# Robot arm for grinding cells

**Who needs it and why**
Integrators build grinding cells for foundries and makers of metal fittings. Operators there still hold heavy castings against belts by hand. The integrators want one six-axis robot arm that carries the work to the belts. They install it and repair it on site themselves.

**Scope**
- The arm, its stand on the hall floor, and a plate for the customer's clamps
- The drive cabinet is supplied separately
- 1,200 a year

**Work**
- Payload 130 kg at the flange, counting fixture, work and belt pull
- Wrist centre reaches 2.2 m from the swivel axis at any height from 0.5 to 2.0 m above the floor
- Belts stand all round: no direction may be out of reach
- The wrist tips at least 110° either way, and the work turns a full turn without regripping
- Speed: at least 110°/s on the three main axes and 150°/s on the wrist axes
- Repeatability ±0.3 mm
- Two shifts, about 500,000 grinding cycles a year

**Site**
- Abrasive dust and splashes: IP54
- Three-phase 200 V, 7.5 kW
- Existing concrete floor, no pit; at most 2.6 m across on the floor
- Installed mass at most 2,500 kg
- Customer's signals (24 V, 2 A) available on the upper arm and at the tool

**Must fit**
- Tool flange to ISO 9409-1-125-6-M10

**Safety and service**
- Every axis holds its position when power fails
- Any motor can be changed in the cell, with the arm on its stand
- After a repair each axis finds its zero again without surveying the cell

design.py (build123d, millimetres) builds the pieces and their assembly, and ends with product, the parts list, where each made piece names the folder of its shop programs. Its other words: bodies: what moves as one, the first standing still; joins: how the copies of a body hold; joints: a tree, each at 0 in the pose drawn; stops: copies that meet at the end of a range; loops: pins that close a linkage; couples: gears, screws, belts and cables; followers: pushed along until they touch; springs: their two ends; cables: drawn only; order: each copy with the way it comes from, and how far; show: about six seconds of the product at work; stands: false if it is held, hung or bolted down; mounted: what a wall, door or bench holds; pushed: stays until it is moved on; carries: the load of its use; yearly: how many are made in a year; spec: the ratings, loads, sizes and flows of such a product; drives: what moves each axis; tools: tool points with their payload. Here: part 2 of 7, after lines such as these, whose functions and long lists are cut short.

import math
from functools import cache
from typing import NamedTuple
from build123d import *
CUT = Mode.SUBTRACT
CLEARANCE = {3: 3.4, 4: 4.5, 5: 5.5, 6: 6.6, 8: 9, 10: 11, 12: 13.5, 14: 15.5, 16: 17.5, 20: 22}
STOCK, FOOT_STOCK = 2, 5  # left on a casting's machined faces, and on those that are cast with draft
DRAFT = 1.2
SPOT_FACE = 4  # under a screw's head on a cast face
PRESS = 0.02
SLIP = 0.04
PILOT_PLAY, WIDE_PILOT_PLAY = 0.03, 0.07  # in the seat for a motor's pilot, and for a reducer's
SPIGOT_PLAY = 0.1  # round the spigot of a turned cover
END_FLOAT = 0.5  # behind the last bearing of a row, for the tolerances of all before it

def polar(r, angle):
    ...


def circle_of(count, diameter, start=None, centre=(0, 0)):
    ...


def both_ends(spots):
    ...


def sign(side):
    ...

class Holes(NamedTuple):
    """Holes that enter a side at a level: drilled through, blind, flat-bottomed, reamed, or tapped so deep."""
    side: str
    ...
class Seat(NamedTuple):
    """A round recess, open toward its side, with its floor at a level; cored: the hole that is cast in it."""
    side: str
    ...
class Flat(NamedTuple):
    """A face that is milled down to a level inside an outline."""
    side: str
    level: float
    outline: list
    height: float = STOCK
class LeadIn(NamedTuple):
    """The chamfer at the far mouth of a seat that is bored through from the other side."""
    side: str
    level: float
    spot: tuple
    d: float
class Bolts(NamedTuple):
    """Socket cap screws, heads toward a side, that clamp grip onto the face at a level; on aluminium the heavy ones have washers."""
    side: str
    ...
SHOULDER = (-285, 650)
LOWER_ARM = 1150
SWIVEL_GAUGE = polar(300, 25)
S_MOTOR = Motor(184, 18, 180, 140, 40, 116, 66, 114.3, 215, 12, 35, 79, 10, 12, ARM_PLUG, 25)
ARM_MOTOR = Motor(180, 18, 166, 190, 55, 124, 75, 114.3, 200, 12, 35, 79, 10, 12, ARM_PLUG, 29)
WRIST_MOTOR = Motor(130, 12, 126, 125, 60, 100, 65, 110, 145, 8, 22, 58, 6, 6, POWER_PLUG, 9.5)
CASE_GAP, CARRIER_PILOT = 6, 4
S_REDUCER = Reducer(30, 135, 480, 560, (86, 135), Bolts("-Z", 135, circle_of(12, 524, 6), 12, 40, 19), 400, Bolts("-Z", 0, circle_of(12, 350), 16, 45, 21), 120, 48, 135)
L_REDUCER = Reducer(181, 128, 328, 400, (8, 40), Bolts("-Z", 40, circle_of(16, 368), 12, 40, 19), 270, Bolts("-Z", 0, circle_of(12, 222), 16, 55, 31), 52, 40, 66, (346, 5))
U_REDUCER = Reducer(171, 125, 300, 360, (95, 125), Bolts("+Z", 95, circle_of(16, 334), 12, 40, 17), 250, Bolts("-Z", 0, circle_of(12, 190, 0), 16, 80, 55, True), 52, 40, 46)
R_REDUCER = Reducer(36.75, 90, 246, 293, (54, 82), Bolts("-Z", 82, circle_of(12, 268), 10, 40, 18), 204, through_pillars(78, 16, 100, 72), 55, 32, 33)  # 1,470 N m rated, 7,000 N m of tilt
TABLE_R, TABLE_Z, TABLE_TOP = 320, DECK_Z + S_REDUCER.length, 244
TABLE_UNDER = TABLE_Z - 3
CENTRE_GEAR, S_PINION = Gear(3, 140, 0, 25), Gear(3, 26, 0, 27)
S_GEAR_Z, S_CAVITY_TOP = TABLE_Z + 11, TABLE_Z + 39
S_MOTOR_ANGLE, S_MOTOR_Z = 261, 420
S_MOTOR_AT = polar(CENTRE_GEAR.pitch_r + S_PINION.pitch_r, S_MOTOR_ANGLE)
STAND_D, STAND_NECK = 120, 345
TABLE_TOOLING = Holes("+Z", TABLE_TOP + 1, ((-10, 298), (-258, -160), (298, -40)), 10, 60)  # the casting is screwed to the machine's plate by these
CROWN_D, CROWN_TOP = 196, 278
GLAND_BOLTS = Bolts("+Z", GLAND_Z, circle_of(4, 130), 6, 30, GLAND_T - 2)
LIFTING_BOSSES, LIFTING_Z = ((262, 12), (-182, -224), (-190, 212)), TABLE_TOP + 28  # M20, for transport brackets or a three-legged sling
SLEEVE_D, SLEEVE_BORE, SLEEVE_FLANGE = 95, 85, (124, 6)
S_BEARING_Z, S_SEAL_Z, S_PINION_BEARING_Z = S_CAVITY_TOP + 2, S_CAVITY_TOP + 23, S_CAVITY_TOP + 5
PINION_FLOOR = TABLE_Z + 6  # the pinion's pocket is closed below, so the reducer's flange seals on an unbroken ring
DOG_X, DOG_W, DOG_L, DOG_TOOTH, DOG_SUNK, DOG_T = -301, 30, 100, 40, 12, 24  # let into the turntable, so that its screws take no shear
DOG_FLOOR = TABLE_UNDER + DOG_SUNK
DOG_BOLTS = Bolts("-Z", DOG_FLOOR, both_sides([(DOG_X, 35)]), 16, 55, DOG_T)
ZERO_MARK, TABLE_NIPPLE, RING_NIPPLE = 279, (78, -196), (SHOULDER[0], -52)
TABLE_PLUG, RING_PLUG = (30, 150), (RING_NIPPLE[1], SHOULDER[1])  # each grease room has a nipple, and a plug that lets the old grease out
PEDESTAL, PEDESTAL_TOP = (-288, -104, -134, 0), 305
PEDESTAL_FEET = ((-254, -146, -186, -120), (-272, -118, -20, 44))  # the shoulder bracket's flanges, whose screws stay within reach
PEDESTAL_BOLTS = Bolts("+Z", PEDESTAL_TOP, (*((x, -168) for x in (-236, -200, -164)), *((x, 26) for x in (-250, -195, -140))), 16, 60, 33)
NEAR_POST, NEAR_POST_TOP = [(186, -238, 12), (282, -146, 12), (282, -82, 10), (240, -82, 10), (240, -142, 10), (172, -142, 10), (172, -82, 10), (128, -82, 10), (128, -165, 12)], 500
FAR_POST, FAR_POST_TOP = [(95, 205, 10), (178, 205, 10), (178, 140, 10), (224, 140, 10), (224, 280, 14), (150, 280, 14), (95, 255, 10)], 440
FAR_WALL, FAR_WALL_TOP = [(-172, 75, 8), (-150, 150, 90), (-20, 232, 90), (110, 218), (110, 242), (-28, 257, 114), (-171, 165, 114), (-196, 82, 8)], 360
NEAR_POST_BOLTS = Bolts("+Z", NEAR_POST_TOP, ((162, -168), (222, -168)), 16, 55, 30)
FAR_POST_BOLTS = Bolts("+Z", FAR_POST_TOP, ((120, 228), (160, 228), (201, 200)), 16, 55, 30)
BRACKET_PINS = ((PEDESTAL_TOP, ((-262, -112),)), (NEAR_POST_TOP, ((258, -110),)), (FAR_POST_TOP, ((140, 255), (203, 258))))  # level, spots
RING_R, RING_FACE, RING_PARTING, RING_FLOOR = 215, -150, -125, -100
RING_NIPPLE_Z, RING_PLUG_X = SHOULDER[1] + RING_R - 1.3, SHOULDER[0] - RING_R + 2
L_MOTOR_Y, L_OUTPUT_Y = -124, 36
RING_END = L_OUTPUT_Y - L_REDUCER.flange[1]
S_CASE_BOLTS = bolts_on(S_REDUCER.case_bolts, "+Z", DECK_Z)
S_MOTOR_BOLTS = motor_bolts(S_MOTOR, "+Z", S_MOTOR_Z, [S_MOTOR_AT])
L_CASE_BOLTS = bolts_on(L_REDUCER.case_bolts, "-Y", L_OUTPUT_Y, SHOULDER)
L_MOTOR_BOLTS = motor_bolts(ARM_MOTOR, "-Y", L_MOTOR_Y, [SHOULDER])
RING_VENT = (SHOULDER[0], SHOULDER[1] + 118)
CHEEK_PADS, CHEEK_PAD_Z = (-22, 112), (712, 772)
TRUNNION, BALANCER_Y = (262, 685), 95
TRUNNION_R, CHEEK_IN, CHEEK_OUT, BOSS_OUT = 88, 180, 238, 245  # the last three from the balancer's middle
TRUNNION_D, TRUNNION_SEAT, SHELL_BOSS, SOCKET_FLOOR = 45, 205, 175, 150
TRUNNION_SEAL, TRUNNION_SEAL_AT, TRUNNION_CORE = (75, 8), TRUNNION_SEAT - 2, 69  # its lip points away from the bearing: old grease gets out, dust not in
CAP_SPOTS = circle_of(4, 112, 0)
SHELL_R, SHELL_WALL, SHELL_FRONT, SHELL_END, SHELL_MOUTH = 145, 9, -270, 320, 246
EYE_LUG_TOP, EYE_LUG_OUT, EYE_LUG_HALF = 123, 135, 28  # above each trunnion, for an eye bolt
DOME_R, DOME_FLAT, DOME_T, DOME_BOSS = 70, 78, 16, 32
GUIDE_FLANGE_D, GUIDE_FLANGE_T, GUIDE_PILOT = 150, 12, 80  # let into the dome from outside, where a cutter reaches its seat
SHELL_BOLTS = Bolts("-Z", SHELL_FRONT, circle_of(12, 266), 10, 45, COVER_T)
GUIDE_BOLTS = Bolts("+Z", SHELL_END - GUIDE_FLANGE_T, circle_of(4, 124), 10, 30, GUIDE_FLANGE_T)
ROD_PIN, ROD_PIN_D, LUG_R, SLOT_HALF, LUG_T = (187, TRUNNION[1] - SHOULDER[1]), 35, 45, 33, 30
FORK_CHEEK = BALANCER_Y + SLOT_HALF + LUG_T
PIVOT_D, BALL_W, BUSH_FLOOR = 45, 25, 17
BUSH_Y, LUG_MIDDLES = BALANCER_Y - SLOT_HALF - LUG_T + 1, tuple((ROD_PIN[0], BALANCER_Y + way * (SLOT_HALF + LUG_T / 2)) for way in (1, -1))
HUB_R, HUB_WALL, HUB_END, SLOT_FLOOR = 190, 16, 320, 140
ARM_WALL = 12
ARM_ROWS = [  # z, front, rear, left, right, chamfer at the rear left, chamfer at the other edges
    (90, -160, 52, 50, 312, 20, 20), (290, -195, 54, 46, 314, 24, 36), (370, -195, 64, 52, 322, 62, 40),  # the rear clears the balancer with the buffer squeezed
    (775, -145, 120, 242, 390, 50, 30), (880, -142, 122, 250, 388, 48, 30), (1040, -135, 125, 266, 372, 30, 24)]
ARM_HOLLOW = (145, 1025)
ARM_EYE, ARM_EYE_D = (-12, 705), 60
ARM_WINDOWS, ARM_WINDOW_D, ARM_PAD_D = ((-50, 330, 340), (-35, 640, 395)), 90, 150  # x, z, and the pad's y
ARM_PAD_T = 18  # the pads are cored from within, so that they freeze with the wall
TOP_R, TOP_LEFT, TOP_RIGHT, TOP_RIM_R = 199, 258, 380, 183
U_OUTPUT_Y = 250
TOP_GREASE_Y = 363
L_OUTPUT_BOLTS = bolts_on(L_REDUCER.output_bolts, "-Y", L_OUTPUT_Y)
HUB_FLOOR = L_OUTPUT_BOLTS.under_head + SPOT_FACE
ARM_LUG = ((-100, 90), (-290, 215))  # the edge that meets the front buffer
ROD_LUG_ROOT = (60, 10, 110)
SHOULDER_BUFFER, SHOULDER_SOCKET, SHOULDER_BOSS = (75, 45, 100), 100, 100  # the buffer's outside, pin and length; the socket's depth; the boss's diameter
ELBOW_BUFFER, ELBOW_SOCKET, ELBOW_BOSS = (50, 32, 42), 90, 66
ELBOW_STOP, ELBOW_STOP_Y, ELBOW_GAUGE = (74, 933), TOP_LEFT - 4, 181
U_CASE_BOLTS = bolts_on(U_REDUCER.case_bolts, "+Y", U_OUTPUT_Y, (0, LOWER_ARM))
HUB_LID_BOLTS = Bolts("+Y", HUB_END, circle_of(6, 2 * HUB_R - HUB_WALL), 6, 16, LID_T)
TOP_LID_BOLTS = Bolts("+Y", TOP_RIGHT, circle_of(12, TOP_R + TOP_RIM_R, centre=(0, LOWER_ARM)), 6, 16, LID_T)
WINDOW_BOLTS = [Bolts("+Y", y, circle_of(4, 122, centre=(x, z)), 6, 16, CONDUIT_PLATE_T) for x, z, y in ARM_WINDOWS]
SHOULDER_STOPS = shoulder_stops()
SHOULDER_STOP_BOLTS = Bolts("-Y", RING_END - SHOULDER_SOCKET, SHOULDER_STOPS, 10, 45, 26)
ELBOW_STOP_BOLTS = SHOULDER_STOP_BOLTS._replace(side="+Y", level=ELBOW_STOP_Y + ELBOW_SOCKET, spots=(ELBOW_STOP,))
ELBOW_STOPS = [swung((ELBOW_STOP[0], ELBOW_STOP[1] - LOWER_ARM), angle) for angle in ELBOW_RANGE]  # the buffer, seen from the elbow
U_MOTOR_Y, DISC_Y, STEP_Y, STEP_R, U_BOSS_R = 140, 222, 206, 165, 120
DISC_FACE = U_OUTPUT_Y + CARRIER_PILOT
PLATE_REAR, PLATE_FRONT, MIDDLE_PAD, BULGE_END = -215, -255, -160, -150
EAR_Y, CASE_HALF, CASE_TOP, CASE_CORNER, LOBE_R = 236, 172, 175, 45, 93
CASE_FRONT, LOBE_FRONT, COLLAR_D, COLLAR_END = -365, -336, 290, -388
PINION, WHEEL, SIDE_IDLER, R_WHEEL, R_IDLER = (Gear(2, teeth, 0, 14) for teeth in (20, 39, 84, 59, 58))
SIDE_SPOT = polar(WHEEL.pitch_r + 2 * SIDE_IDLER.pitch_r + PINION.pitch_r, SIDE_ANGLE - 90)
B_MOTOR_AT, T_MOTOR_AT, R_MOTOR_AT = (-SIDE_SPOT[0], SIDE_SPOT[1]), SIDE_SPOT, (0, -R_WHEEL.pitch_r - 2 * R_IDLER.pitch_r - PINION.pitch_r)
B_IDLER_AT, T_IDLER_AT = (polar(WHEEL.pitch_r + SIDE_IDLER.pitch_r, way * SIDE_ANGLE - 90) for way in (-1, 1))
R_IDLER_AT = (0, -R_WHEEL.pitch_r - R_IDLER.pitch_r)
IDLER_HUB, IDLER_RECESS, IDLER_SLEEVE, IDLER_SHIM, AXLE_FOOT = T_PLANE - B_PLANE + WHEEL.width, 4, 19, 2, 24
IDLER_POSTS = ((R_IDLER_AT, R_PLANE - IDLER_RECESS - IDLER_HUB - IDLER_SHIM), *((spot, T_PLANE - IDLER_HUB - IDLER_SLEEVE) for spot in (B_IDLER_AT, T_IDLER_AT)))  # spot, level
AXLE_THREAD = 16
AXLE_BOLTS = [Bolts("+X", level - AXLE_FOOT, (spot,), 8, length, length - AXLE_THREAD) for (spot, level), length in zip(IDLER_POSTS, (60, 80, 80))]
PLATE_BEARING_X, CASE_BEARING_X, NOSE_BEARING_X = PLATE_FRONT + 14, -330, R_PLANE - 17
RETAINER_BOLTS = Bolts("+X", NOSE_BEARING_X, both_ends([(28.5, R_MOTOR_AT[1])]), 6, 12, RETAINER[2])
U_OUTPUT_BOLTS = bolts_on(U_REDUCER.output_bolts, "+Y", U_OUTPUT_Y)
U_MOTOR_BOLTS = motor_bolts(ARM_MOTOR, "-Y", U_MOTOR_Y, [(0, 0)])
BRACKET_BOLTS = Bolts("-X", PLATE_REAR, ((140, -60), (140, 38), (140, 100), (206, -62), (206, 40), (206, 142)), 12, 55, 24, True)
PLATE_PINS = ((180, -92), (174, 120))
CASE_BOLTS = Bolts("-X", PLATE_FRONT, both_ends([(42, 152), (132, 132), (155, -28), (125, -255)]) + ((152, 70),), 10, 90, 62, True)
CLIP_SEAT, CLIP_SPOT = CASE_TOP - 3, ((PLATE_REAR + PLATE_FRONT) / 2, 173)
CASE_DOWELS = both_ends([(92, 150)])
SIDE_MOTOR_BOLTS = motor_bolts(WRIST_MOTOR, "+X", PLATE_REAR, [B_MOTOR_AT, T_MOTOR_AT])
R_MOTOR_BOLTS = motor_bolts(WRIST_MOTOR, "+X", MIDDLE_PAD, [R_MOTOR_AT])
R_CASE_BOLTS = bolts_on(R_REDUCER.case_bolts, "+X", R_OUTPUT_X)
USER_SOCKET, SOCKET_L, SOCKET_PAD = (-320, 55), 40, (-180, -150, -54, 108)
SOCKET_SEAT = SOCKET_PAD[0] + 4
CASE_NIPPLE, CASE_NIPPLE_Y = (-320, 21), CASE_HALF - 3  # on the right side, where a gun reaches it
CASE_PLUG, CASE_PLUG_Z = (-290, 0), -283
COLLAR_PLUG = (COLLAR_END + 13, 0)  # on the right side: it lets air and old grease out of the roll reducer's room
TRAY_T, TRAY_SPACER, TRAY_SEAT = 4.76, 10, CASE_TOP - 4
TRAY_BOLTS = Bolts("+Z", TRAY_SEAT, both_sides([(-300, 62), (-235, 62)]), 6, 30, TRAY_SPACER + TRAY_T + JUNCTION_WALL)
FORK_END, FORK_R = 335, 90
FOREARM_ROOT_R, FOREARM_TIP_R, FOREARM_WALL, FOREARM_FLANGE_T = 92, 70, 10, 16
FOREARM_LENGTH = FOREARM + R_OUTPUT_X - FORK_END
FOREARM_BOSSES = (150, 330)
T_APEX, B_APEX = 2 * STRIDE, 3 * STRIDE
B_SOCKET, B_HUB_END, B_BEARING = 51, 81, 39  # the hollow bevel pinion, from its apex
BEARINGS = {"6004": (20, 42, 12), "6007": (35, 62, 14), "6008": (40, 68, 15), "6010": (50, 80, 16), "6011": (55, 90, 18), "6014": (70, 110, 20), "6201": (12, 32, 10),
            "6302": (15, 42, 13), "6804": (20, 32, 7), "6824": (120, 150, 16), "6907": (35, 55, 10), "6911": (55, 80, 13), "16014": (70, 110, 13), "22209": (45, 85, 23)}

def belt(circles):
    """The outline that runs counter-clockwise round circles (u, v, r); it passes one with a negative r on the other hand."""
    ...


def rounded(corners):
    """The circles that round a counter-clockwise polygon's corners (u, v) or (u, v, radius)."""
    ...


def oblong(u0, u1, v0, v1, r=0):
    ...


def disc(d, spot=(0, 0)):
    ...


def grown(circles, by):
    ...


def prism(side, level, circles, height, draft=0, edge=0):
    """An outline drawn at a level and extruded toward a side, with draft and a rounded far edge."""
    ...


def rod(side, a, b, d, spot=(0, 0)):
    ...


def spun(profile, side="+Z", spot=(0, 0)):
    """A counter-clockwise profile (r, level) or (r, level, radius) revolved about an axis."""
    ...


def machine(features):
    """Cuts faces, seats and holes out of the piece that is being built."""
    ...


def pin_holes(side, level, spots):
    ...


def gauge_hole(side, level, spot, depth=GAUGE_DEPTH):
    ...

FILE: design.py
# ================================================================ turning head
# The turning head is three castings, screwed together, so that each seat lies within the spindle's travel
def stand_flange():
    half = S_MOTOR.flange / 2
    return oblong(S_MOTOR_AT[0] - half, S_MOTOR_AT[0] + half, S_MOTOR_AT[1] - half, S_MOTOR_AT[1] + half, 16)


@cache
def motor_stand():
    r, top = STAND_D / 2, S_MOTOR_Z - 28
    with BuildPart() as stand:
        add(spun([(0, TABLE_TOP - 2), (r + 5, TABLE_TOP - 2), (r, TABLE_TOP + 3, 4), (r, STAND_NECK, 20), (r + 26, top - 8), (r + 26, top + 4), (0, top + 4)], "Z", S_MOTOR_AT))
        add(prism("-Z", S_MOTOR_Z + STOCK, stand_flange(), S_MOTOR_Z + STOCK - top, edge=5))
        for angle in (0, 90, 180, 270):
            rib = prism("-Y", 7, rounded([(r - 8, TABLE_TOP + 22), (r + 29, STAND_NECK + 10, 15), (r + 29, top + 2), (r - 8, top + 2)]), 14)
            add(rib.moved(Pos(*S_MOTOR_AT) * Rot(0, 0, angle)))
    return stand.part


@cache
def turntable_outside():
    x0, x1, y0, y1 = PEDESTAL
    with BuildPart() as table:
        add(prism("+Z", TABLE_UNDER, disc(2 * TABLE_R), TABLE_TOP - TABLE_UNDER, DRAFT, 5))
        add(spun([(0, TABLE_TOP - 2), (CROWN_D / 2 + 14, TABLE_TOP - 2), (CROWN_D / 2, TABLE_TOP + 2, 6), (CROWN_D / 2 - 1, CROWN_TOP, 6), (0, CROWN_TOP)]))
        add(prism("+Z", TABLE_TOP - 2, [(0, 0, 62), (*S_MOTOR_AT, 22)], CROWN_TOP - TABLE_TOP - 6, 3, 5))  # the ridge from crown to motor stand
        for outline in (oblong(*PEDESTAL, 24), *(oblong(*foot, 12) for foot in PEDESTAL_FEET)):
            add(prism("+Z", TABLE_TOP - 6, outline, PEDESTAL_TOP + STOCK - TABLE_TOP + 6, DRAFT))
        add(prism("-Z", PEDESTAL_TOP + STOCK, oblong(x0 + 18, x1 - 18, y0 + 42, y1 - 42, 14), PEDESTAL_TOP - TABLE_TOP, 2, 6), mode=CUT)
        add(prism("-Z", PEDESTAL_TOP + STOCK, oblong(x0 + 46, x1 - 46, y0 - 10, y1 + 2, 14), PEDESTAL_TOP - TABLE_TOP + 1, 2, 6), mode=CUT)
        add(prism("+Z", TABLE_TOP - 6, rounded(NEAR_POST), NEAR_POST_TOP + STOCK - TABLE_TOP + 6, 1))
        add(prism("+X", 100, rounded([(-260, 365), (-180, NEAR_POST_TOP + 10), (-260, NEAR_POST_TOP + 10)]), 200), mode=CUT)
        add(prism("+Z", TABLE_UNDER, rounded(FAR_POST), FAR_POST_TOP + STOCK - TABLE_UNDER, 1))
        add(prism("+Z", TABLE_TOP - 6, rounded(FAR_WALL), FAR_WALL_TOP - TABLE_TOP + 6, 1))
        for spot in LIFTING_BOSSES:
            add(prism("+Z", TABLE_TOP - 6, disc(54, spot), LIFTING_Z - TABLE_TOP + 6, 4, 3))
        add(prism("+Z", TABLE_UNDER, oblong(TABLE_R - 20, TABLE_R + 4, -11, 11, 3), TABLE_TOP - TABLE_UNDER - 4, DRAFT).moved(Rot(0, 0, ZERO_MARK)))
        add(motor_stand())
    return table.part


@cache
def turntable_room():
    """The gear room under the deck, and the bores of crown and motor stand."""
    with BuildPart() as room:
        add(prism("+Z", TABLE_Z - 40, disc(CENTRE_GEAR.tip_d + 10), S_CAVITY_TOP - TABLE_Z + 40, edge=4))
        add(rod("Z", TABLE_Z - 40, S_BEARING_Z + 14, BEARINGS["6824"][1] - 6))
        add(rod("Z", TABLE_Z, CROWN_TOP + 30, SLEEVE_D + 9))
        add(spun([(0, PINION_FLOOR), (47, PINION_FLOOR, 2), (47, S_CAVITY_TOP + 1), (42, S_CAVITY_TOP + 1), (42, S_PINION_BEARING_Z + 21),
                  (47, S_PINION_BEARING_Z + 26), (47, S_MOTOR_Z + 30), (0, S_MOTOR_Z + 30)], "Z", S_MOTOR_AT))
    return room.part


PINION_SEAT = Seat("+Z", S_CAVITY_TOP, S_MOTOR_AT, BEARINGS["6011"][1] + PRESS, S_PINION_BEARING_Z + 27 - S_CAVITY_TOP, 84, False)  # the outer ring floats in it; the cast funnel leads in


def turntable_cuts():
    x0, x1, y0, y1 = PEDESTAL
    return [Seat("-Z", TABLE_Z, (0, 0), S_REDUCER.flange_d + WIDE_PILOT_PLAY, TABLE_Z - TABLE_UNDER, CENTRE_GEAR.tip_d + 10),
            Seat("-Z", S_BEARING_Z + BEARINGS["6824"][2], (0, 0), BEARINGS["6824"][1] - PRESS, S_BEARING_Z + 16 - S_CAVITY_TOP, SLEEVE_D + 9),
            Seat("-Z", S_SEAL_Z + 12, (0, 0), 120, S_SEAL_Z - S_BEARING_Z - 4, SLEEVE_D + 9),
            Flat("+Z", NEAR_POST_TOP, oblong(105, 305, -230, -60, 10)), Flat("+Z", FAR_POST_TOP, oblong(70, 250, 115, 300, 10)),
            Flat("+Z", S_MOTOR_Z, grown(stand_flange(), 18)), Seat("+Z", S_MOTOR_Z - 6, S_MOTOR_AT, S_MOTOR.pilot + PILOT_PLAY, 6, 94),
            Flat("+Z", PEDESTAL_TOP, oblong(x0 - 4, x1 + 4, y0 - 4, y1 + 4, 26)), *(Flat("+Z", PEDESTAL_TOP, grown(oblong(*foot, 12), 3)) for foot in PEDESTAL_FEET),
            Flat("-Z", DOG_FLOOR, oblong(DOG_X - DOG_W, DOG_X + DOG_W / 2 + 1, -DOG_L / 2 - SLIP, DOG_L / 2 + SLIP, 8), DOG_SUNK), *DOG_BOLTS.tapped(),
            Holes("+Z", LIFTING_Z, LIFTING_BOSSES, 20, 37, "tap", 32), *GLAND_BOLTS.tapped(),
            gauge_hole("+Z", TABLE_TOP, SWIVEL_GAUGE, TABLE_TOP - TABLE_UNDER + 2), Holes("+Z", TABLE_TOP + 1, (TABLE_NIPPLE, TABLE_PLUG), 10, 22, "tap", 18),
            *S_CASE_BOLTS.tapped(), *S_MOTOR_BOLTS.tapped(28), *NEAR_POST_BOLTS.tapped(), *FAR_POST_BOLTS.tapped(),
            *PEDESTAL_BOLTS.tapped(), *(pin_holes("+Z", *pins) for pins in BRACKET_PINS)]


def make_turntable():
    with BuildPart() as table:
        add(turntable_outside())
        add(turntable_room(), mode=CUT)
        machine([TABLE_TOOLING, PINION_SEAT, *turntable_cuts()])
    return table.part


def both_ways(axis, parting, outline, low, high, edge=0):
    """An outline drawn on a parting plane and extruded both ways with draft."""
    return [prism("+" + axis, parting, outline, high - parting, DRAFT, edge), prism("-" + axis, parting, outline, parting - low, DRAFT, edge)]


def trunnion_cuts(way):
    side, level = "+Y" if way > 0 else "-Y", lambda out: BALANCER_Y + way * out
    floor, seal = TRUNNION_SEAT - END_FLOAT * (way > 0), TRUNNION_SEAL_AT - TRUNNION_SEAL[1]
    return [Flat(side, level(BOSS_OUT), disc(2 * TRUNNION_R + 30, TRUNNION)),
            Seat(side, level(floor), TRUNNION, BEARINGS["22209"][1] - PRESS, BOSS_OUT - floor, TRUNNION_CORE),
            Seat(side, level(seal), TRUNNION, TRUNNION_SEAL[0], floor - seal, TRUNNION_CORE), *cap_bolts(way).tapped()]


def cap_bolts(way):
    return Bolts("+Y" if way > 0 else "-Y", BALANCER_Y + way * BOSS_OUT, tuple((TRUNNION[0] + u, TRUNNION[1] + v) for u, v in CAP_SPOTS), 6, 16, 4)


@cache
def shoulder_casting():
    (x, z), (x0, x1, y0, y1) = SHOULDER, PEDESTAL
    inner, outer, foot = BALANCER_Y - CHEEK_IN, BALANCER_Y - CHEEK_OUT, NEAR_POST_TOP - STOCK
    leg = [(x0 + 12, PEDESTAL_TOP - FOOT_STOCK + 12, 12), (x1 - 12, PEDESTAL_TOP - FOOT_STOCK + 12, 12), (x + 120, z - 40, 80), (x - 100, z - 70, 80)]
    arm = [(x + 120, foot + 30, 30), (TRUNNION[0] + 10, foot + 10, 10), (*TRUNNION, TRUNNION_R - 6), (x + 120, z + 122, 30)]
    with BuildPart() as bracket:
        add(spun([(0, RING_FACE), (RING_R - 1.5, RING_FACE, 3), (RING_R, RING_PARTING), (RING_R - 2.5, RING_END + STOCK), (0, RING_END + STOCK)], "Y", SHOULDER))
        add(both_ways("Y", RING_PARTING, leg, y0 - 2, y1 - 8, 5))
        add(both_ways("Y", RING_PARTING, arm, outer, inner, 5))
        add(both_ways("Y", RING_PARTING, disc(2 * TRUNNION_R, TRUNNION), BALANCER_Y - BOSS_OUT - STOCK, inner + 1))
        add(both_ways("Y", RING_PARTING, oblong(66, TRUNNION[0] + 24, foot - 1, foot + 52, 8), -186, inner + 2, 5))
        add(both_ways("Y", RING_PARTING, oblong(x - 235, x - 120, z - 165, z - 105, 12), y0, y1 - 14, 5))
        for u, v in NEAR_POST_BOLTS.spots:  # notches for the screws' heads
            add(prism("+Y", v - 19, oblong(u - 19.5, u + 19.5, NEAR_POST_BOLTS.under_head + 1.5, NEAR_POST_TOP + 75, 6.5), 37, 1, 2.5), mode=CUT)
        for at in CHEEK_PADS:  # for a cable bracket
            add(prism("-Y", outer + 1, oblong(at - 17, at + 17, *CHEEK_PAD_Z, 12), 6, 15))
        for (u0, u1, *_), low, high in zip(PEDESTAL_FEET, (PEDESTAL_FEET[0][2], y0), (y0 + 20, PEDESTAL_FEET[1][3])):
            add(both_ways("Y", RING_PARTING, oblong(u0, u1, PEDESTAL_TOP - FOOT_STOCK + 0.5, PEDESTAL_BOLTS.under_head + SPOT_FACE, 8), low, high, 4))
        add(spun([(0, RING_FACE - 1), (RING_R - 11, RING_FACE - 1), (RING_R - 12, RING_FACE + 11, 3), (RING_R - 44, RING_FACE + 11, 3),
                  (RING_R - 48, L_MOTOR_Y - STOCK, 6), (0, L_MOTOR_Y - STOCK)], "Y", SHOULDER), mode=CUT)
        add(spun([(0, RING_FLOOR), (167, RING_FLOOR, 6), (169.5, RING_END + STOCK + 1), (0, RING_END + STOCK + 1)], "Y", SHOULDER), mode=CUT)
        add(prism("-Y", y1, rounded([(x0 + 10, 360, 14), (x1 - 14, 360, 14), (x1 + 2, 560, 13), (x + 110, 460, 120), (x0 - 38, 425, 14)]), y1 - y0 - 20, 2, 7), mode=CUT)
        add(prism("-Y", inner + 1, rounded([(x + 235, foot + 60, 20), (TRUNNION[0] - 105, foot + 60, 20), (TRUNNION[0] - 105, z + 100, 20), (x + 235, z + 118, 20)]), 40, 3, 8), mode=CUT)
        for u, v in SHOULDER_STOPS:
            roots = [polar(RING_R - 18, math.degrees(math.atan2(v - z, u - x)) + spread) for spread in (15, -15)]
            add(both_ways("Y", RING_PARTING, [(u, v, SHOULDER_BOSS / 2), *((x + a, z + b, 8) for a, b in roots)], y0, RING_END + STOCK, 3))
    return bracket.part


CHEEK_TOOLING = Holes("-Y", -144, ((-20, 600), (110, 600)), 10, 24)  # the casting is screwed to the machine's plate by these
PAD_THREADS = Holes("-Y", BALANCER_Y - CHEEK_OUT - 5, tuple((x, CHEEK_PAD_Z[0] + 15) for x in CHEEK_PADS), 8, 30, "tap", 14)
PEDESTAL_HOLES = Holes("-Z", PEDESTAL_TOP - FOOT_STOCK, PEDESTAL_BOLTS.spots, CLEARANCE[PEDESTAL_BOLTS.size], FOOT_STOCK + PEDESTAL_BOLTS.grip + SPOT_FACE + 1)
PEDESTAL_SEATS = PEDESTAL_BOLTS.clear(SPOT_FACE)[0]
POST_SEATS = [Flat("-Y", y + 15, oblong(x - 21, x + 21, NEAR_POST_BOLTS.under_head, NEAR_POST_TOP + 75, 8), 33) for x, y in NEAR_POST_BOLTS.spots]
SOCKET_HOLES = Holes("+Y", RING_END + STOCK, SHOULDER_STOPS, SHOULDER_BUFFER[1] - 3, SHOULDER_SOCKET + STOCK, "blind")
SOCKET_BORES = [Seat("+Y", RING_END - SHOULDER_SOCKET, spot, SHOULDER_BUFFER[1], SHOULDER_SOCKET, SOCKET_HOLES.d, False) for spot in SHOULDER_STOPS]


def shoulder_cores():
    return [rod("Y", RING_FACE - 30, RING_FLOOR + 30, 108, SHOULDER), rod("Y", -180, -55, TRUNNION_CORE, TRUNNION),
            *(rod("Y", RING_END - SHOULDER_SOCKET + 6, RING_END + 30, SHOULDER_BUFFER[1] - 7, spot) for spot in SHOULDER_STOPS)]


def shoulder_cuts():
    x0, x1, y0, y1 = PEDESTAL
    return [Flat("+Y", RING_END, disc(2 * RING_R + 24, SHOULDER)), Seat("+Y", RING_END - 6, SHOULDER, L_REDUCER.pilot[0] + WIDE_PILOT_PLAY, 6, 336),
            Seat("+Y", L_MOTOR_Y - STOCK - 1, SHOULDER, ARM_MOTOR.pilot + PILOT_PLAY, RING_FLOOR - L_MOTOR_Y + STOCK + 1, 108),  # in line with the reducer's seat
            Seat("-Y", L_MOTOR_Y, SHOULDER, 270, STOCK + 1, 108, False), LeadIn("-Y", L_MOTOR_Y, SHOULDER, ARM_MOTOR.pilot + PILOT_PLAY),
            *(Seat("+Y", RING_END, spot, SHOULDER_BOSS + 50, STOCK, SHOULDER_BUFFER[1] - 7, False) for spot in SHOULDER_STOPS),
            *trunnion_cuts(-1),
            Flat("-Z", PEDESTAL_TOP, oblong(x0 - 25, x1 + 25, PEDESTAL_FEET[0][2] - 20, PEDESTAL_FEET[1][3] + 20, 10), FOOT_STOCK + 1), Flat("-Z", NEAR_POST_TOP, oblong(50, 310, -210, -62, 10), STOCK + 1),
            *L_CASE_BOLTS.tapped(), *L_MOTOR_BOLTS.tapped(24), *NEAR_POST_BOLTS.clear(), *SHOULDER_STOP_BOLTS.clear(7),
            Holes("+Z", RING_NIPPLE_Z, (RING_NIPPLE,), 10, 52, "tap", 14), Holes("-X", RING_PLUG_X - 2, (RING_PLUG,), 10, 52, "tap", 16),
            Holes("-Y", L_MOTOR_Y, (RING_VENT,), 10, 27, "tap", 14), gauge_hole("-X", RING_PLUG_X, (RING_END - 14, SHOULDER[1])),
            PAD_THREADS, PAD_THREADS._replace(spots=tuple((x, CHEEK_PAD_Z[1] - 15) for x in CHEEK_PADS), depth=17),
            *(pin_holes("-Z", *pins) for pins in BRACKET_PINS[:2])]


def make_shoulder_bracket():
    with BuildPart() as bracket:
        add(shoulder_casting())
        add(shoulder_cores(), mode=CUT)
        machine([CHEEK_TOOLING, PEDESTAL_HOLES, PEDESTAL_SEATS, *POST_SEATS, *shoulder_cuts()])
        machine([*SOCKET_BORES, SOCKET_HOLES])
    return bracket.part


@cache
def far_bracket_casting():
    inner, outer, foot = BALANCER_Y + CHEEK_IN, BALANCER_Y + CHEEK_OUT, FAR_POST_TOP - FOOT_STOCK
    cheek = [(107, foot + 13, 12), (272, foot + 13, 12), (300, 520, 20), (*TRUNNION, TRUNNION_R - 6)]
    with BuildPart() as bracket:
        add(both_ways("Y", inner + 20, cheek, inner, outer - 8, 5))
        add(both_ways("Y", inner + 20, disc(2 * TRUNNION_R, TRUNNION), inner - 1, BALANCER_Y + BOSS_OUT + STOCK))
        add(prism("-Y", inner + 20, oblong(96, 226, foot, foot + 43, 8), inner + 20 - 178, DRAFT, 5))
    return bracket.part


def far_bracket_core():
    return rod("Y", BALANCER_Y + CHEEK_IN - 25, BALANCER_Y + BOSS_OUT + 25, TRUNNION_CORE, TRUNNION)


def far_bracket_cuts():
    return [Flat("-Z", FAR_POST_TOP, oblong(70, 305, 155, 350, 10), FOOT_STOCK), *trunnion_cuts(1),
            Flat("-Y", 243, oblong(80, 242, FAR_POST_BOLTS.under_head, FAR_POST_TOP + 55, 8), 66), *FAR_POST_BOLTS.clear(), pin_holes("-Z", *BRACKET_PINS[2])]


def make_trunnion_bracket():
    with BuildPart() as bracket:
        add(far_bracket_casting())
        add(far_bracket_core(), mode=CUT)
        machine(far_bracket_cuts())
    return bracket.part


# ================================================================ lower arm
def arm_section(row, wall=0):
    """An eight-sided section, widest on the parting plane x = 0."""
    z, front, rear, left, right, facet, edge = row
    front, rear, left, right = front + wall, rear - wall, left + 1.1 * wall, right - 1.1 * wall
    facet, edge, r = facet - 0.4 * wall, edge - 0.4 * wall, 12 - wall / 2
    lean = lambda x: abs(x) * math.tan(math.radians(1.5))
    corners = [(0, left), (rear - facet, left + lean(rear - facet), r), (rear, left + facet, r), (rear, right - edge, r), (rear - edge, right - lean(rear - edge), r),
               (0, right), (front + edge, right - lean(front + edge), r), (front, right - edge, r), (front, left + edge, r), (front + edge, left + lean(front + edge), r)]
    return belt(rounded(corners)).moved(Pos(0, 0, z))


def arm_row(z):
    a, b = next((a, b) for a, b in zip(ARM_ROWS, ARM_ROWS[1:]) if b[0] >= z)
    return [u + (v - u) * (z - a[0]) / (b[0] - a[0]) for u, v in zip(a, b)]


def arm_slot():
    """The fork for the balancer's rod."""
    return prism("+X", SLOT_FLOOR, oblong(BALANCER_Y - SLOT_HALF, BALANCER_Y + SLOT_HALF, -250, 250, 6), 120, -DRAFT)


def pin_scoop(wall=0):
    """The way in for the balancer's pivot pin."""
    return prism("+Y", FORK_CHEEK - wall, grown([(*ROD_PIN, 26), (ROD_PIN[0] + 60, ROD_PIN[1], 34)], wall), HUB_END)


def eye_relief():
    """The shallow teardrop round the eye, on the arm's sloping left face."""
    (x, z), low, high = ARM_EYE, *ARM_ROWS[2:4]
    slope = math.degrees(math.atan2(high[3] - low[3], high[0] - low[0]))
    return prism("-Y", 3, [(0, 0, 40), (0, 66, 5)], 10, -30).moved(Pos(x, arm_row(z)[3], z) * Rot(-slope, 0, 0))

@cache
def lower_arm_outside():
    lug = [ROD_LUG_ROOT, (*ROD_PIN, LUG_R)]
    with BuildPart() as arm:
        add(Solid.make_loft([arm_section(row) for row in ARM_ROWS], ruled=True))
        add(spun([(0, L_OUTPUT_Y - CARRIER_PILOT), (HUB_R, L_OUTPUT_Y - CARRIER_PILOT), (HUB_R, HUB_END, 3), (0, HUB_END)], "Y"))
        add(prism("+Y", L_OUTPUT_Y - CARRIER_PILOT, lug, FORK_CHEEK - L_OUTPUT_Y + CARRIER_PILOT, edge=4))
        add(spun([(0, TOP_LEFT), (TOP_R, TOP_LEFT, 6), (TOP_R, TOP_RIGHT + STOCK), (0, TOP_RIGHT + STOCK)], "Y", (0, LOWER_ARM)))
        stop = rounded([ARM_LUG[0], (-100, 330), (-238, 330), (*ARM_LUG[1], 12)])
        add(prism("-X", -110, oblong(54, 142, 96, 322, 10), 200, DRAFT) & prism("+Y", 50, stop, 100))
        for x, z, y in ARM_WINDOWS:
            add(rod("Y", y - 75, y, ARM_PAD_D, (x, z)))
        add(rod("Y", ELBOW_STOP_Y, ELBOW_STOP_Y + 45, ELBOW_BOSS, ELBOW_STOP))
        add([arm_slot(), pin_scoop(), eye_relief()], mode=CUT)
    return arm.part


@cache
def lower_arm_rooms():
    """The hollows of the arm and of its two hubs."""
    rows = [arm_row(ARM_HOLLOW[0]), *ARM_ROWS[1:-1], arm_row(ARM_HOLLOW[1])]
    with BuildPart() as hollow:
        add(Solid.make_loft([arm_section(row, ARM_WALL) for row in rows], ruled=True))
        add(rod("Y", 0, HUB_END, 2 * HUB_R), mode=CUT)
        add(spun([(0, TOP_LEFT), (170, TOP_LEFT), (170, 296), (TOP_R - 12, 308), (TOP_R - 12, TOP_RIGHT - 50), (TOP_R - 2, TOP_RIGHT - 40), (TOP_R - 2, TOP_RIGHT), (0, TOP_RIGHT)], "Y", (0, LOWER_ARM)), mode=CUT)
        add(prism("+Y", TOP_LEFT, [(x, ELBOW_STOP[1], ELBOW_BOSS / 2) for x in (ELBOW_STOP[0], TOP_R)], TOP_RIGHT - TOP_LEFT), mode=CUT)  # the stop's boss joins three walls
        add(rod("Y", 150, 300, ARM_EYE_D, ARM_EYE))
        for x, z, y in ARM_WINDOWS:
            add([rod("Y", y - 110, y + 20, ARM_WINDOW_D, (x, z)), prism("+Y", y - 110, disc(ARM_PAD_D - 2 * ARM_WALL, (x, z)), 110 - ARM_PAD_T, edge=3)])
    with BuildPart() as hub:
        add(prism("-Y", HUB_END + 20, disc(2 * (HUB_R - HUB_WALL)), HUB_END + 20 - HUB_FLOOR, edge=8))
        add(prism("+Y", 0, oblong(SLOT_FLOOR - 14, 250, -200, 200), FORK_CHEEK), mode=CUT)
        add(pin_scoop(ARM_WALL), mode=CUT)
    shoulder = U_OUTPUT_Y + U_REDUCER.flange[0]
    top = spun([(0, TOP_LEFT - 10), (154, TOP_LEFT - 10), (154, shoulder - 16), (147, shoulder - 12), (147, shoulder + STOCK), (TOP_RIM_R, shoulder + STOCK),
                (TOP_RIM_R, TOP_RIGHT + 20), (0, TOP_RIGHT + 20)], "Y", (0, LOWER_ARM))
    return [hollow.part, hub.part, top]


HUB_TOOLING = Holes("+Y", HUB_FLOOR + 1, circle_of(4, 310), 10, 48, "tap", 45)  # the casting is screwed to the machine's plate by these
ARM_TOOLING = [Holes(side, level, (ELBOW_STOP,), 10, 68) for side, level in (("+Y", TOP_RIGHT + 5), ("-Y", ELBOW_STOP_Y))]  # the same, before it is opened for the stop pin
ELBOW_STOP_HOLES = ELBOW_STOP_BOLTS.clear(14)
HUB_HOLES = Holes("+Y", HUB_FLOOR, L_OUTPUT_BOLTS.spots, CLEARANCE[L_OUTPUT_BOLTS.size], HUB_FLOOR - L_OUTPUT_Y + CARRIER_PILOT + 1)
HUB_SEATS = L_OUTPUT_BOLTS.clear(SPOT_FACE)[0]
PIVOT_HOLE = Holes("-Y", L_OUTPUT_Y - CARRIER_PILOT, (ROD_PIN,), PIVOT_D - 3, FORK_CHEEK - L_OUTPUT_Y + CARRIER_PILOT + 2, "flat")
PIVOT_BORE = Seat("-Y", PIVOT_HOLE.level + PIVOT_HOLE.depth, ROD_PIN, PIVOT_D, PIVOT_HOLE.depth, PIVOT_HOLE.d, False)


def lower_arm_cuts():
    shoulder, top = U_OUTPUT_Y + U_REDUCER.flange[0], (0, LOWER_ARM)
    return [Seat("-Y", L_OUTPUT_Y, (0, 0), L_REDUCER.carrier_d + WIDE_PILOT_PLAY, CARRIER_PILOT),
            Flat("+Y", TOP_RIGHT, disc(2 * TOP_R + 18, top)), Seat("+Y", shoulder, top, 2 * TOP_RIM_R - 2, STOCK + 1, 294, False),
            Seat("+Y", shoulder - 18, top, U_REDUCER.body_d + WIDE_PILOT_PLAY, 18, 294),
            *U_CASE_BOLTS.tapped(), *HUB_LID_BOLTS.tapped(), *TOP_LID_BOLTS.tapped(),
            *(hole for bolts in WINDOW_BOLTS for hole in bolts.tapped()),
            gauge_hole("-X", -HUB_R, (L_OUTPUT_Y + 10, 0)), gauge_hole("-Y", TOP_LEFT, (ELBOW_GAUGE, LOWER_ARM)), Holes("-Y", ELBOW_STOP_Y, (ELBOW_STOP,), ELBOW_BUFFER[1], ELBOW_SOCKET, "blind"),
            Holes("+Z", LOWER_ARM + TOP_R + 1, ((0, TOP_GREASE_Y),), 10, 25, "tap", 22), Holes("-X", -TOP_R - 1, ((TOP_GREASE_Y, LOWER_ARM),), 10, 25, "tap", 22),
            Holes("+Z", ROD_PIN[1] + 70, LUG_MIDDLES, 10, 64, "tap", 58)]


def make_lower_arm():
    with BuildPart() as arm:
        add(lower_arm_outside())
        for room in lower_arm_rooms():
            add(room, mode=CUT)
        machine(ARM_TOOLING)
        machine([HUB_TOOLING, HUB_HOLES, HUB_SEATS, PIVOT_BORE, *lower_arm_cuts()])
        machine(ELBOW_STOP_HOLES)
    return arm.part


# ================================================================ balancer shell, along z from the trunnions
@cache
def shell_outside():
    with BuildPart() as shell:
        add(spun([(0, SHELL_FRONT - STOCK), (SHELL_R, SHELL_FRONT - STOCK), (SHELL_R, SHELL_END - 10, DOME_R), (DOME_FLAT, SHELL_END), (0, SHELL_END)]))
        for side in ("+Y", "-Y"):
            add(prism(side, 0, oblong(-70, 70, -58, 58, 30), SHELL_BOSS, 2, 8))
            add(prism(side, 0, oblong(-EYE_LUG_TOP - 3, -50, -EYE_LUG_HALF, EYE_LUG_HALF, 12), EYE_LUG_OUT, 1.5, 5))
    return shell.part


def shell_room():
    r, mouth, end = SHELL_R - SHELL_WALL, SHELL_MOUTH / 2 - STOCK, SHELL_END - DOME_T
    boss, hole = SHELL_END - DOME_BOSS, GUIDE_PILOT / 2 - 3
    return spun([(0, SHELL_FRONT - 60), (mouth, SHELL_FRONT - 60), (mouth, SHELL_FRONT + 10), (mouth + STOCK + 1, SHELL_FRONT + 13), (mouth + STOCK + 1, SHELL_FRONT + 32), (r, SHELL_FRONT + 60),
                 (r, end - 8, 44), (DOME_FLAT + 8, end - 6), (DOME_FLAT - 2, boss), (hole, boss), (hole, SHELL_END + 50), (0, SHELL_END + 50)])


def trunnion_bolts(way):
    return Bolts("+Y" if way > 0 else "-Y", way * SOCKET_FLOOR, ((0, 0),), 12, 80, 66)


GUIDE_THREADS = Holes("+Z", SHELL_END, GUIDE_BOLTS.spots, 10, DOME_BOSS + 6, "tap", DOME_BOSS + 3)
BREATHERS = Holes("+Z", SHELL_END, ((-92, 0), (92, 0)), 8, DOME_BOSS + 6)  # they vent the room behind the piston, and take the tie bolts on the machine's plate


def shell_cuts():
    return [Flat("-Z", SHELL_FRONT, disc(2 * SHELL_R + 30)), Seat("-Z", SHELL_FRONT + 14, (0, 0), SHELL_MOUTH + SPIGOT_PLAY, 14, SHELL_MOUTH - 2 * STOCK),
            Seat("+Z", GUIDE_BOLTS.level, (0, 0), GUIDE_FLANGE_D + 1, GUIDE_FLANGE_T, GUIDE_PILOT - 6, False),
            Seat("+Z", SHELL_END - DOME_BOSS - 1, (0, 0), GUIDE_PILOT + SPIGOT_PLAY, DOME_BOSS + 1 - GUIDE_FLANGE_T, GUIDE_PILOT - 6),
            *SHELL_BOLTS.tapped(), GUIDE_THREADS, BREATHERS, Holes("-X", -EYE_LUG_TOP - 2, both_ends([(EYE_LUG_OUT - 22, 0)]), 12, 30, "tap", 24),
            *(Holes(side, sign(side) * (SHELL_BOSS + STOCK), ((0, 0),), TRUNNION_D, SHELL_BOSS + STOCK - SOCKET_FLOOR, "flat") for side in ("+Y", "-Y")),
            *(hole for way in (1, -1) for hole in trunnion_bolts(way).tapped(SOCKET_FLOOR - SHELL_R + SHELL_WALL))]


def make_balancer_shell():
    with BuildPart() as shell:
        add(shell_outside())
        add(shell_room(), mode=CUT)
        machine(shell_cuts())
    return shell.part


# ================================================================ elbow
# The elbow casing is split into bracket and motor plate, so that the motor pads lie within the spindle's travel
DISC_TOOLING = Holes("-Y", DISC_Y - 1, circle_of(4, 362)[2:] + circle_of(4, 362)[:1], 10, 24)  # the casting is screwed to the machine's plate by these


@cache
def elbow_bracket_casting():
    foot, parting = PLATE_REAR - FOOT_STOCK, DISC_Y + 6
    web = [(foot + 8, -106, 8), (0, -20, 94), (0, 70, 100), (foot + 8, 162, 8)]
    with BuildPart() as bracket:
        add(spun([(0, U_MOTOR_Y - STOCK), (U_BOSS_R - 2, U_MOTOR_Y - STOCK), (U_BOSS_R, STEP_Y, 5), (STEP_R, STEP_Y, 5), (STEP_R + 2, DISC_Y, 4), (TOP_R - 1, DISC_Y, 4),
                  (TOP_R, parting), (TOP_R - 1, DISC_FACE, 3), (0, DISC_FACE)], "Y"))
        add(spun([(138, DISC_FACE + 1), (140, DISC_FACE - 14, 4), (188, DISC_FACE - 14, 4), (190, DISC_FACE + 1)], "Y"), mode=CUT)
        add(both_ways("Y", parting, web, STEP_Y + 8, EAR_Y))
        add(prism("-Y", parting, oblong(foot, foot + 44, -114, 170, 8), parting - 118, DRAFT, 4))
        for (x, z), way in zip(ELBOW_STOPS, (1, -1)):  # the pads that meet the buffer
            face = z + way * ELBOW_BUFFER[0] / 2
            add(both_ways("Y", parting, oblong(x - 32, x + 32, *sorted((face, face + way * 36)), 8), STEP_Y + 8, ELBOW_STOP_Y - 6))
        for z in (-112, 96):  # ribs
            rib = rounded([(foot + 10, 122), (foot + 45, 122), (-40, U_MOTOR_Y + 6), (-40, parting - 4), (foot + 10, parting - 4)])
            add(prism("-Y", parting, oblong(foot + 10, -30, z, z + 18, 4), parting - 124, DRAFT) & prism("+Z", z - 1, rib, 20))
    return bracket.part


def elbow_bracket_core():
    return spun([(0, U_MOTOR_Y - 30), (54, U_MOTOR_Y - 30), (54, U_MOTOR_Y + 12), (70, U_MOTOR_Y + 26), (70, DISC_FACE + 30), (0, DISC_FACE + 30)], "Y")


def elbow_bracket_cuts():
    return [Seat("+Y", U_OUTPUT_Y, (0, 0), U_REDUCER.carrier_d + WIDE_PILOT_PLAY, CARRIER_PILOT, 140),
            Seat("+Y", U_MOTOR_Y - STOCK - 1, (0, 0), ARM_MOTOR.pilot + PILOT_PLAY, 18, 108, False),  # in line with the reducer's seat
            Flat("-Y", U_MOTOR_Y, disc(2 * U_BOSS_R + 16)), LeadIn("-Y", U_MOTOR_Y, (0, 0), ARM_MOTOR.pilot + PILOT_PLAY),
            Flat("-X", PLATE_REAR, oblong(95, 260, -135, 195, 10), FOOT_STOCK), gauge_hole("+Y", DISC_FACE - 13, (ELBOW_GAUGE, 0), 21),
            *U_OUTPUT_BOLTS.clear(U_OUTPUT_BOLTS.under_head - U_MOTOR_Y), *U_MOTOR_BOLTS.tapped(), *BRACKET_BOLTS.tapped(), pin_holes("-X", PLATE_REAR, PLATE_PINS)]


def make_elbow_bracket():
    with BuildPart() as bracket:
        add(elbow_bracket_casting())
        add(elbow_bracket_core(), mode=CUT)
        machine([DISC_TOOLING, *elbow_bracket_cuts()])
    return bracket.part


def case_outline(ear=False):
    """Round the three wheels and the pinions below them."""
    waist, top = (CASE_HALF + 30, -62, -30), (CASE_HALF - CASE_CORNER, CASE_TOP - CASE_CORNER, CASE_CORNER)
    right = [(EAR_Y - 20, -105, 20), (EAR_Y - 20, CASE_TOP - 20, 20)] if ear else [waist, top]
    return [(*B_MOTOR_AT, LOBE_R), (0, SIDE_SPOT[1] - 40, 60), (*T_MOTOR_AT, LOBE_R), *right, (-top[0], *top[1:]), (-waist[0], *waist[1:])]


@cache
def motor_plate_casting():
    half = WRIST_MOTOR.flange / 2
    with BuildPart() as plate:
        add(prism("+X", PLATE_FRONT - STOCK, case_outline(True), PLATE_REAR - PLATE_FRONT + 2 * STOCK, DRAFT))
        add(prism("+X", PLATE_FRONT - STOCK, oblong(*SOCKET_PAD, 6), PLATE_REAR - PLATE_FRONT + STOCK, DRAFT, 3))
        add(prism("+X", PLATE_REAR, oblong(-half - 1.5, half + 1.5, R_MOTOR_AT[1] - half - 3, R_MOTOR_AT[1] + half + 3, 12), MIDDLE_PAD - PLATE_REAR + STOCK, DRAFT))
        add(prism("+X", PLATE_REAR, rounded([(-166, -62, 45), (92, -62, 45), (92, 168, 45), (-166, 168, 45)]), BULGE_END - PLATE_REAR, 24, 10))
    return plate.part


@cache
def motor_plate_room():
    """The hollow of the bulge, round the twist wheel's bearing boss."""
    mouth, face = rounded([(-138, -52, 42), (86, -52, 42), (86, 130, 42), (-138, 130, 42)]), PLATE_FRONT - STOCK
    with BuildPart() as room:
        add(prism("+X", face, mouth, BULGE_END - face - 11, 12, 8))
        add(prism("+X", face, [(0, 0, 44), (0, -60, 43)], BULGE_END - face), mode=CUT)
        add(prism("+X", face, disc(54), 76, 2, 6))
        add(prism("-X", face, mouth, 25))
    return room.part


# Each pinion is screwed to its motor's shaft, and comes out with the motor.
MOTOR_PADS = ((B_MOTOR_AT, PLATE_REAR, 102), (T_MOTOR_AT, PLATE_REAR, 102), (R_MOTOR_AT, MIDDLE_PAD, 102))  # spot, level, cored bore


def motor_plate_cores():
    return [motor_plate_room()] + [rod("X", PLATE_FRONT - 25, pad + 25, cored, spot) for spot, pad, cored in MOTOR_PADS]


def motor_plate_cuts():
    half, low = WRIST_MOTOR.flange / 2 + 1.5, SIDE_SPOT[1] - LOBE_R - 20
    return [Flat("-X", PLATE_FRONT, grown(case_outline(True), 18)),
            Seat("-X", PLATE_BEARING_X + END_FLOAT, (0, 0), BEARINGS["6007"][1] + PRESS, PLATE_BEARING_X + END_FLOAT - PLATE_FRONT, 50),  # it slides over the standing outer ring
            Flat("+Z", CLIP_SEAT, oblong(PLATE_FRONT - 12, PLATE_REAR + 12, CLIP_SPOT[1] - 14, EAR_Y + 8, 8), CASE_TOP - CLIP_SEAT), Holes("+Z", CLIP_SEAT, (CLIP_SPOT,), 6, 15, "tap", 12),
            *(Flat("+X", PLATE_REAR, oblong(*sorted((way * half, way * 260)), low, -95, 8)) for way in (-1, 1)), Flat("+X", PLATE_REAR, oblong(100, 260, -115, 200, 8)),
            Flat("+X", MIDDLE_PAD, oblong(-85, 85, R_MOTOR_AT[1] - 88, R_MOTOR_AT[1] + 88, 8)),
            *(Seat("+X", pad - 6, spot, WRIST_MOTOR.pilot + PILOT_PLAY, 6, cored) for spot, pad, cored in MOTOR_PADS), pin_holes("+X", PLATE_REAR, PLATE_PINS),
            Holes("-X", PLATE_FRONT, CASE_DOWELS, 10, 13, "ream"), *BRACKET_BOLTS.clear(PLATE_REAR - PLATE_FRONT - BRACKET_BOLTS.grip), *CASE_BOLTS.tapped(),
            *SIDE_MOTOR_BOLTS.tapped(), *R_MOTOR_BOLTS.tapped(), *tray_holes(TRAY_BOLTS.spots[1::2])]


def tray_holes(spots):
    return [Holes("+Z", CASE_TOP + 1, spots, 15, CASE_TOP + 1 - TRAY_SEAT, "flat"), *TRAY_BOLTS._replace(spots=spots).tapped()]


def make_motor_plate():
    with BuildPart() as plate:
        add(motor_plate_casting())
        add(motor_plate_cores(), mode=CUT)
        machine(motor_plate_cuts())
    return plate.part


@cache
def gear_case_outside():
    rear = PLATE_FRONT + STOCK
    with BuildPart() as case:
        add(prism("-X", rear, case_outline(), rear - LOBE_FRONT, DRAFT, 10))
        add(prism("-X", rear, oblong(-CASE_HALF + 1, CASE_HALF - 1, -CASE_HALF, CASE_TOP - 1, CASE_CORNER), rear - CASE_FRONT, DRAFT, 12))
        add(spun([(0, COLLAR_END - STOCK), (COLLAR_D / 2, COLLAR_END - STOCK), (COLLAR_D / 2 + 1, CASE_FRONT - 2, 4), (COLLAR_D / 2 + 8, CASE_FRONT + 2), (0, CASE_FRONT + 2)], "X"))
        add(prism("-X", rear, oblong(*SOCKET_PAD, 6), rear - CASE_FRONT - 13, DRAFT, 3))
        add(prism("-X", LOBE_FRONT + 2, disc(84, R_MOTOR_AT), 8, 10))  # under the retainer's threads
        gusset = rounded([(COLLAR_END + 2, -126), (LOBE_FRONT + 4, SIDE_SPOT[1] - LOBE_R + 12), (LOBE_FRONT + 4, -126)])
        for y in (-42, 42):
            add(prism("-X", LOBE_FRONT + 6, oblong(y - 9, y + 9, -280, -80, 4), 110, DRAFT) & prism("+Y", y - 10, gusset, 20))
    return case.part


@cache
def gear_case_room():
    """The room for the wheels, idlers and pinions and for the roll reducer."""
    start, pilot = PLATE_FRONT + 30, R_REDUCER.body_d / 2
    with BuildPart() as room:
        add(prism("-X", start, disc(2 * CASE_HALF - 30), start - CASE_FRONT - 16, edge=10))
        for spot, d in ((B_MOTOR_AT, 2 * LOBE_R - 24), (T_MOTOR_AT, 2 * LOBE_R - 24), (R_MOTOR_AT, 102), (B_IDLER_AT, SIDE_IDLER.tip_d + 10), (T_IDLER_AT, SIDE_IDLER.tip_d + 10)):
            add(prism("-X", start, disc(d, spot), start - LOBE_FRONT - 12, edge=5))
        add(prism("-X", start - 1, oblong(B_MOTOR_AT[0], T_MOTOR_AT[0], -238, -128, 6), start - 1 - LOBE_FRONT - 13, edge=4))
        for spot, d, top in (((0, 0), 136, CASE_BEARING_X + STOCK), (R_MOTOR_AT, 76, NOSE_BEARING_X + STOCK), *((spot, 46, level + STOCK) for spot, level in IDLER_POSTS)):
            add(prism("+X", CASE_FRONT, disc(d, spot), top - CASE_FRONT, edge=3), mode=CUT)
        add([rod("X", CASE_FRONT, start, 36, spot) for spot in CASE_BOLTS.spots], mode=CUT)
        add(rod("X", CASE_FRONT - 10, PLATE_FRONT, 98))
        add(spun([(0, COLLAR_END - 30), (pilot - 3, COLLAR_END - 30), (pilot - 3, CASE_FRONT - 2, 3), (0, CASE_FRONT - 2)], "X"))
        add(prism("-X", AXLE_BOLTS[0].level, disc(40, R_IDLER_AT), AXLE_THREAD, edge=3), mode=CUT)
    return room.part


def gear_case_seats():
    """For the idlers' axles and for the bearing on the roll pinion's nose."""
    _, outside, width = BEARINGS["6004"]
    return [*(Seat("+X", level, spot, 50, STOCK + 1, 0, False) for spot, level in IDLER_POSTS),
            *(Seat("+X", level - AXLE_FOOT, spot, BEARINGS["6004"][0] + PILOT_PLAY, AXLE_FOOT) for spot, level in IDLER_POSTS),
            *AXLE_BOLTS[0].tapped(AXLE_THREAD + 0.5), *(hole for bolts in AXLE_BOLTS[1:] for hole in bolts.tapped()),
            Seat("+X", NOSE_BEARING_X, R_MOTOR_AT, 80, STOCK + 1, 0, False), *RETAINER_BOLTS.tapped(),
            Seat("+X", NOSE_BEARING_X - width, R_MOTOR_AT, outside - PRESS, width), Seat("+X", NOSE_BEARING_X - width - 1, R_MOTOR_AT, 34, 1, 0, False),
            Holes("+X", PLATE_FRONT, CASE_DOWELS, 10, 15, "ream")]


def gear_case_cuts():
    return [Flat("+X", PLATE_FRONT, grown(case_outline(), 18)), Seat("+X", CASE_BEARING_X - BEARINGS["6014"][2], (0, 0), BEARINGS["6014"][1] - PRESS, 22, 98),
            Flat("-X", COLLAR_END, disc(COLLAR_D + 30)), Seat("-X", COLLAR_END + 9, (0, 0), R_REDUCER.body_d + WIDE_PILOT_PLAY, 9, R_REDUCER.body_d - 6),
            *CASE_BOLTS.clear(CASE_BOLTS.under_head - CASE_FRONT + 5), *R_CASE_BOLTS.tapped(), *tray_holes(TRAY_BOLTS.spots[::2]), gauge_hole("+Z", COLLAR_D / 2 + 1, (COLLAR_END + 10, 0)),
            Holes("-Y", SOCKET_SEAT - 5, (USER_SOCKET,), 34, 5, "flat"), Holes("-Y", SOCKET_SEAT, (USER_SOCKET,), 10, 17, "tap", 14.5), Holes("-Z", CASE_PLUG_Z - 3, (CASE_PLUG,), 10, 46, "tap", 16),
            Holes("+Y", CASE_NIPPLE_Y + 4, (CASE_NIPPLE,), 20, 4, "flat"), Holes("+Y", CASE_NIPPLE_Y, (CASE_NIPPLE,), 10, 22, "tap", 18),
            Holes("+Y", COLLAR_D / 2 + 1, (COLLAR_PLUG,), 10, 30, "tap", 16)]


def make_gear_case():
    with BuildPart() as case:
        add(gear_case_outside())
        add(gear_case_room(), mode=CUT)
        machine(gear_case_cuts() + gear_case_seats())
    return case.part


# ================================================================ forearm, along z from the roll reducer's output face
FOREARM_SPIGOT = FORK_END - B_APEX - B_BEARING - BEARINGS["6010"][2]
FLANGE_BACK_R = FOREARM_TIP_R + 3


def forearm_bosses():
    """Above and below, for the clips of tool lines: side, level, spot."""
    taper = (FOREARM_ROOT_R - FOREARM_TIP_R) / (FOREARM_LENGTH - FOREARM_FLANGE_T - 45)
    return [(side, sign(side) * round(FOREARM_ROOT_R - taper * (z - 45) + 6), (0, z)) for side in ("-Y", "+Y") for z in FOREARM_BOSSES]
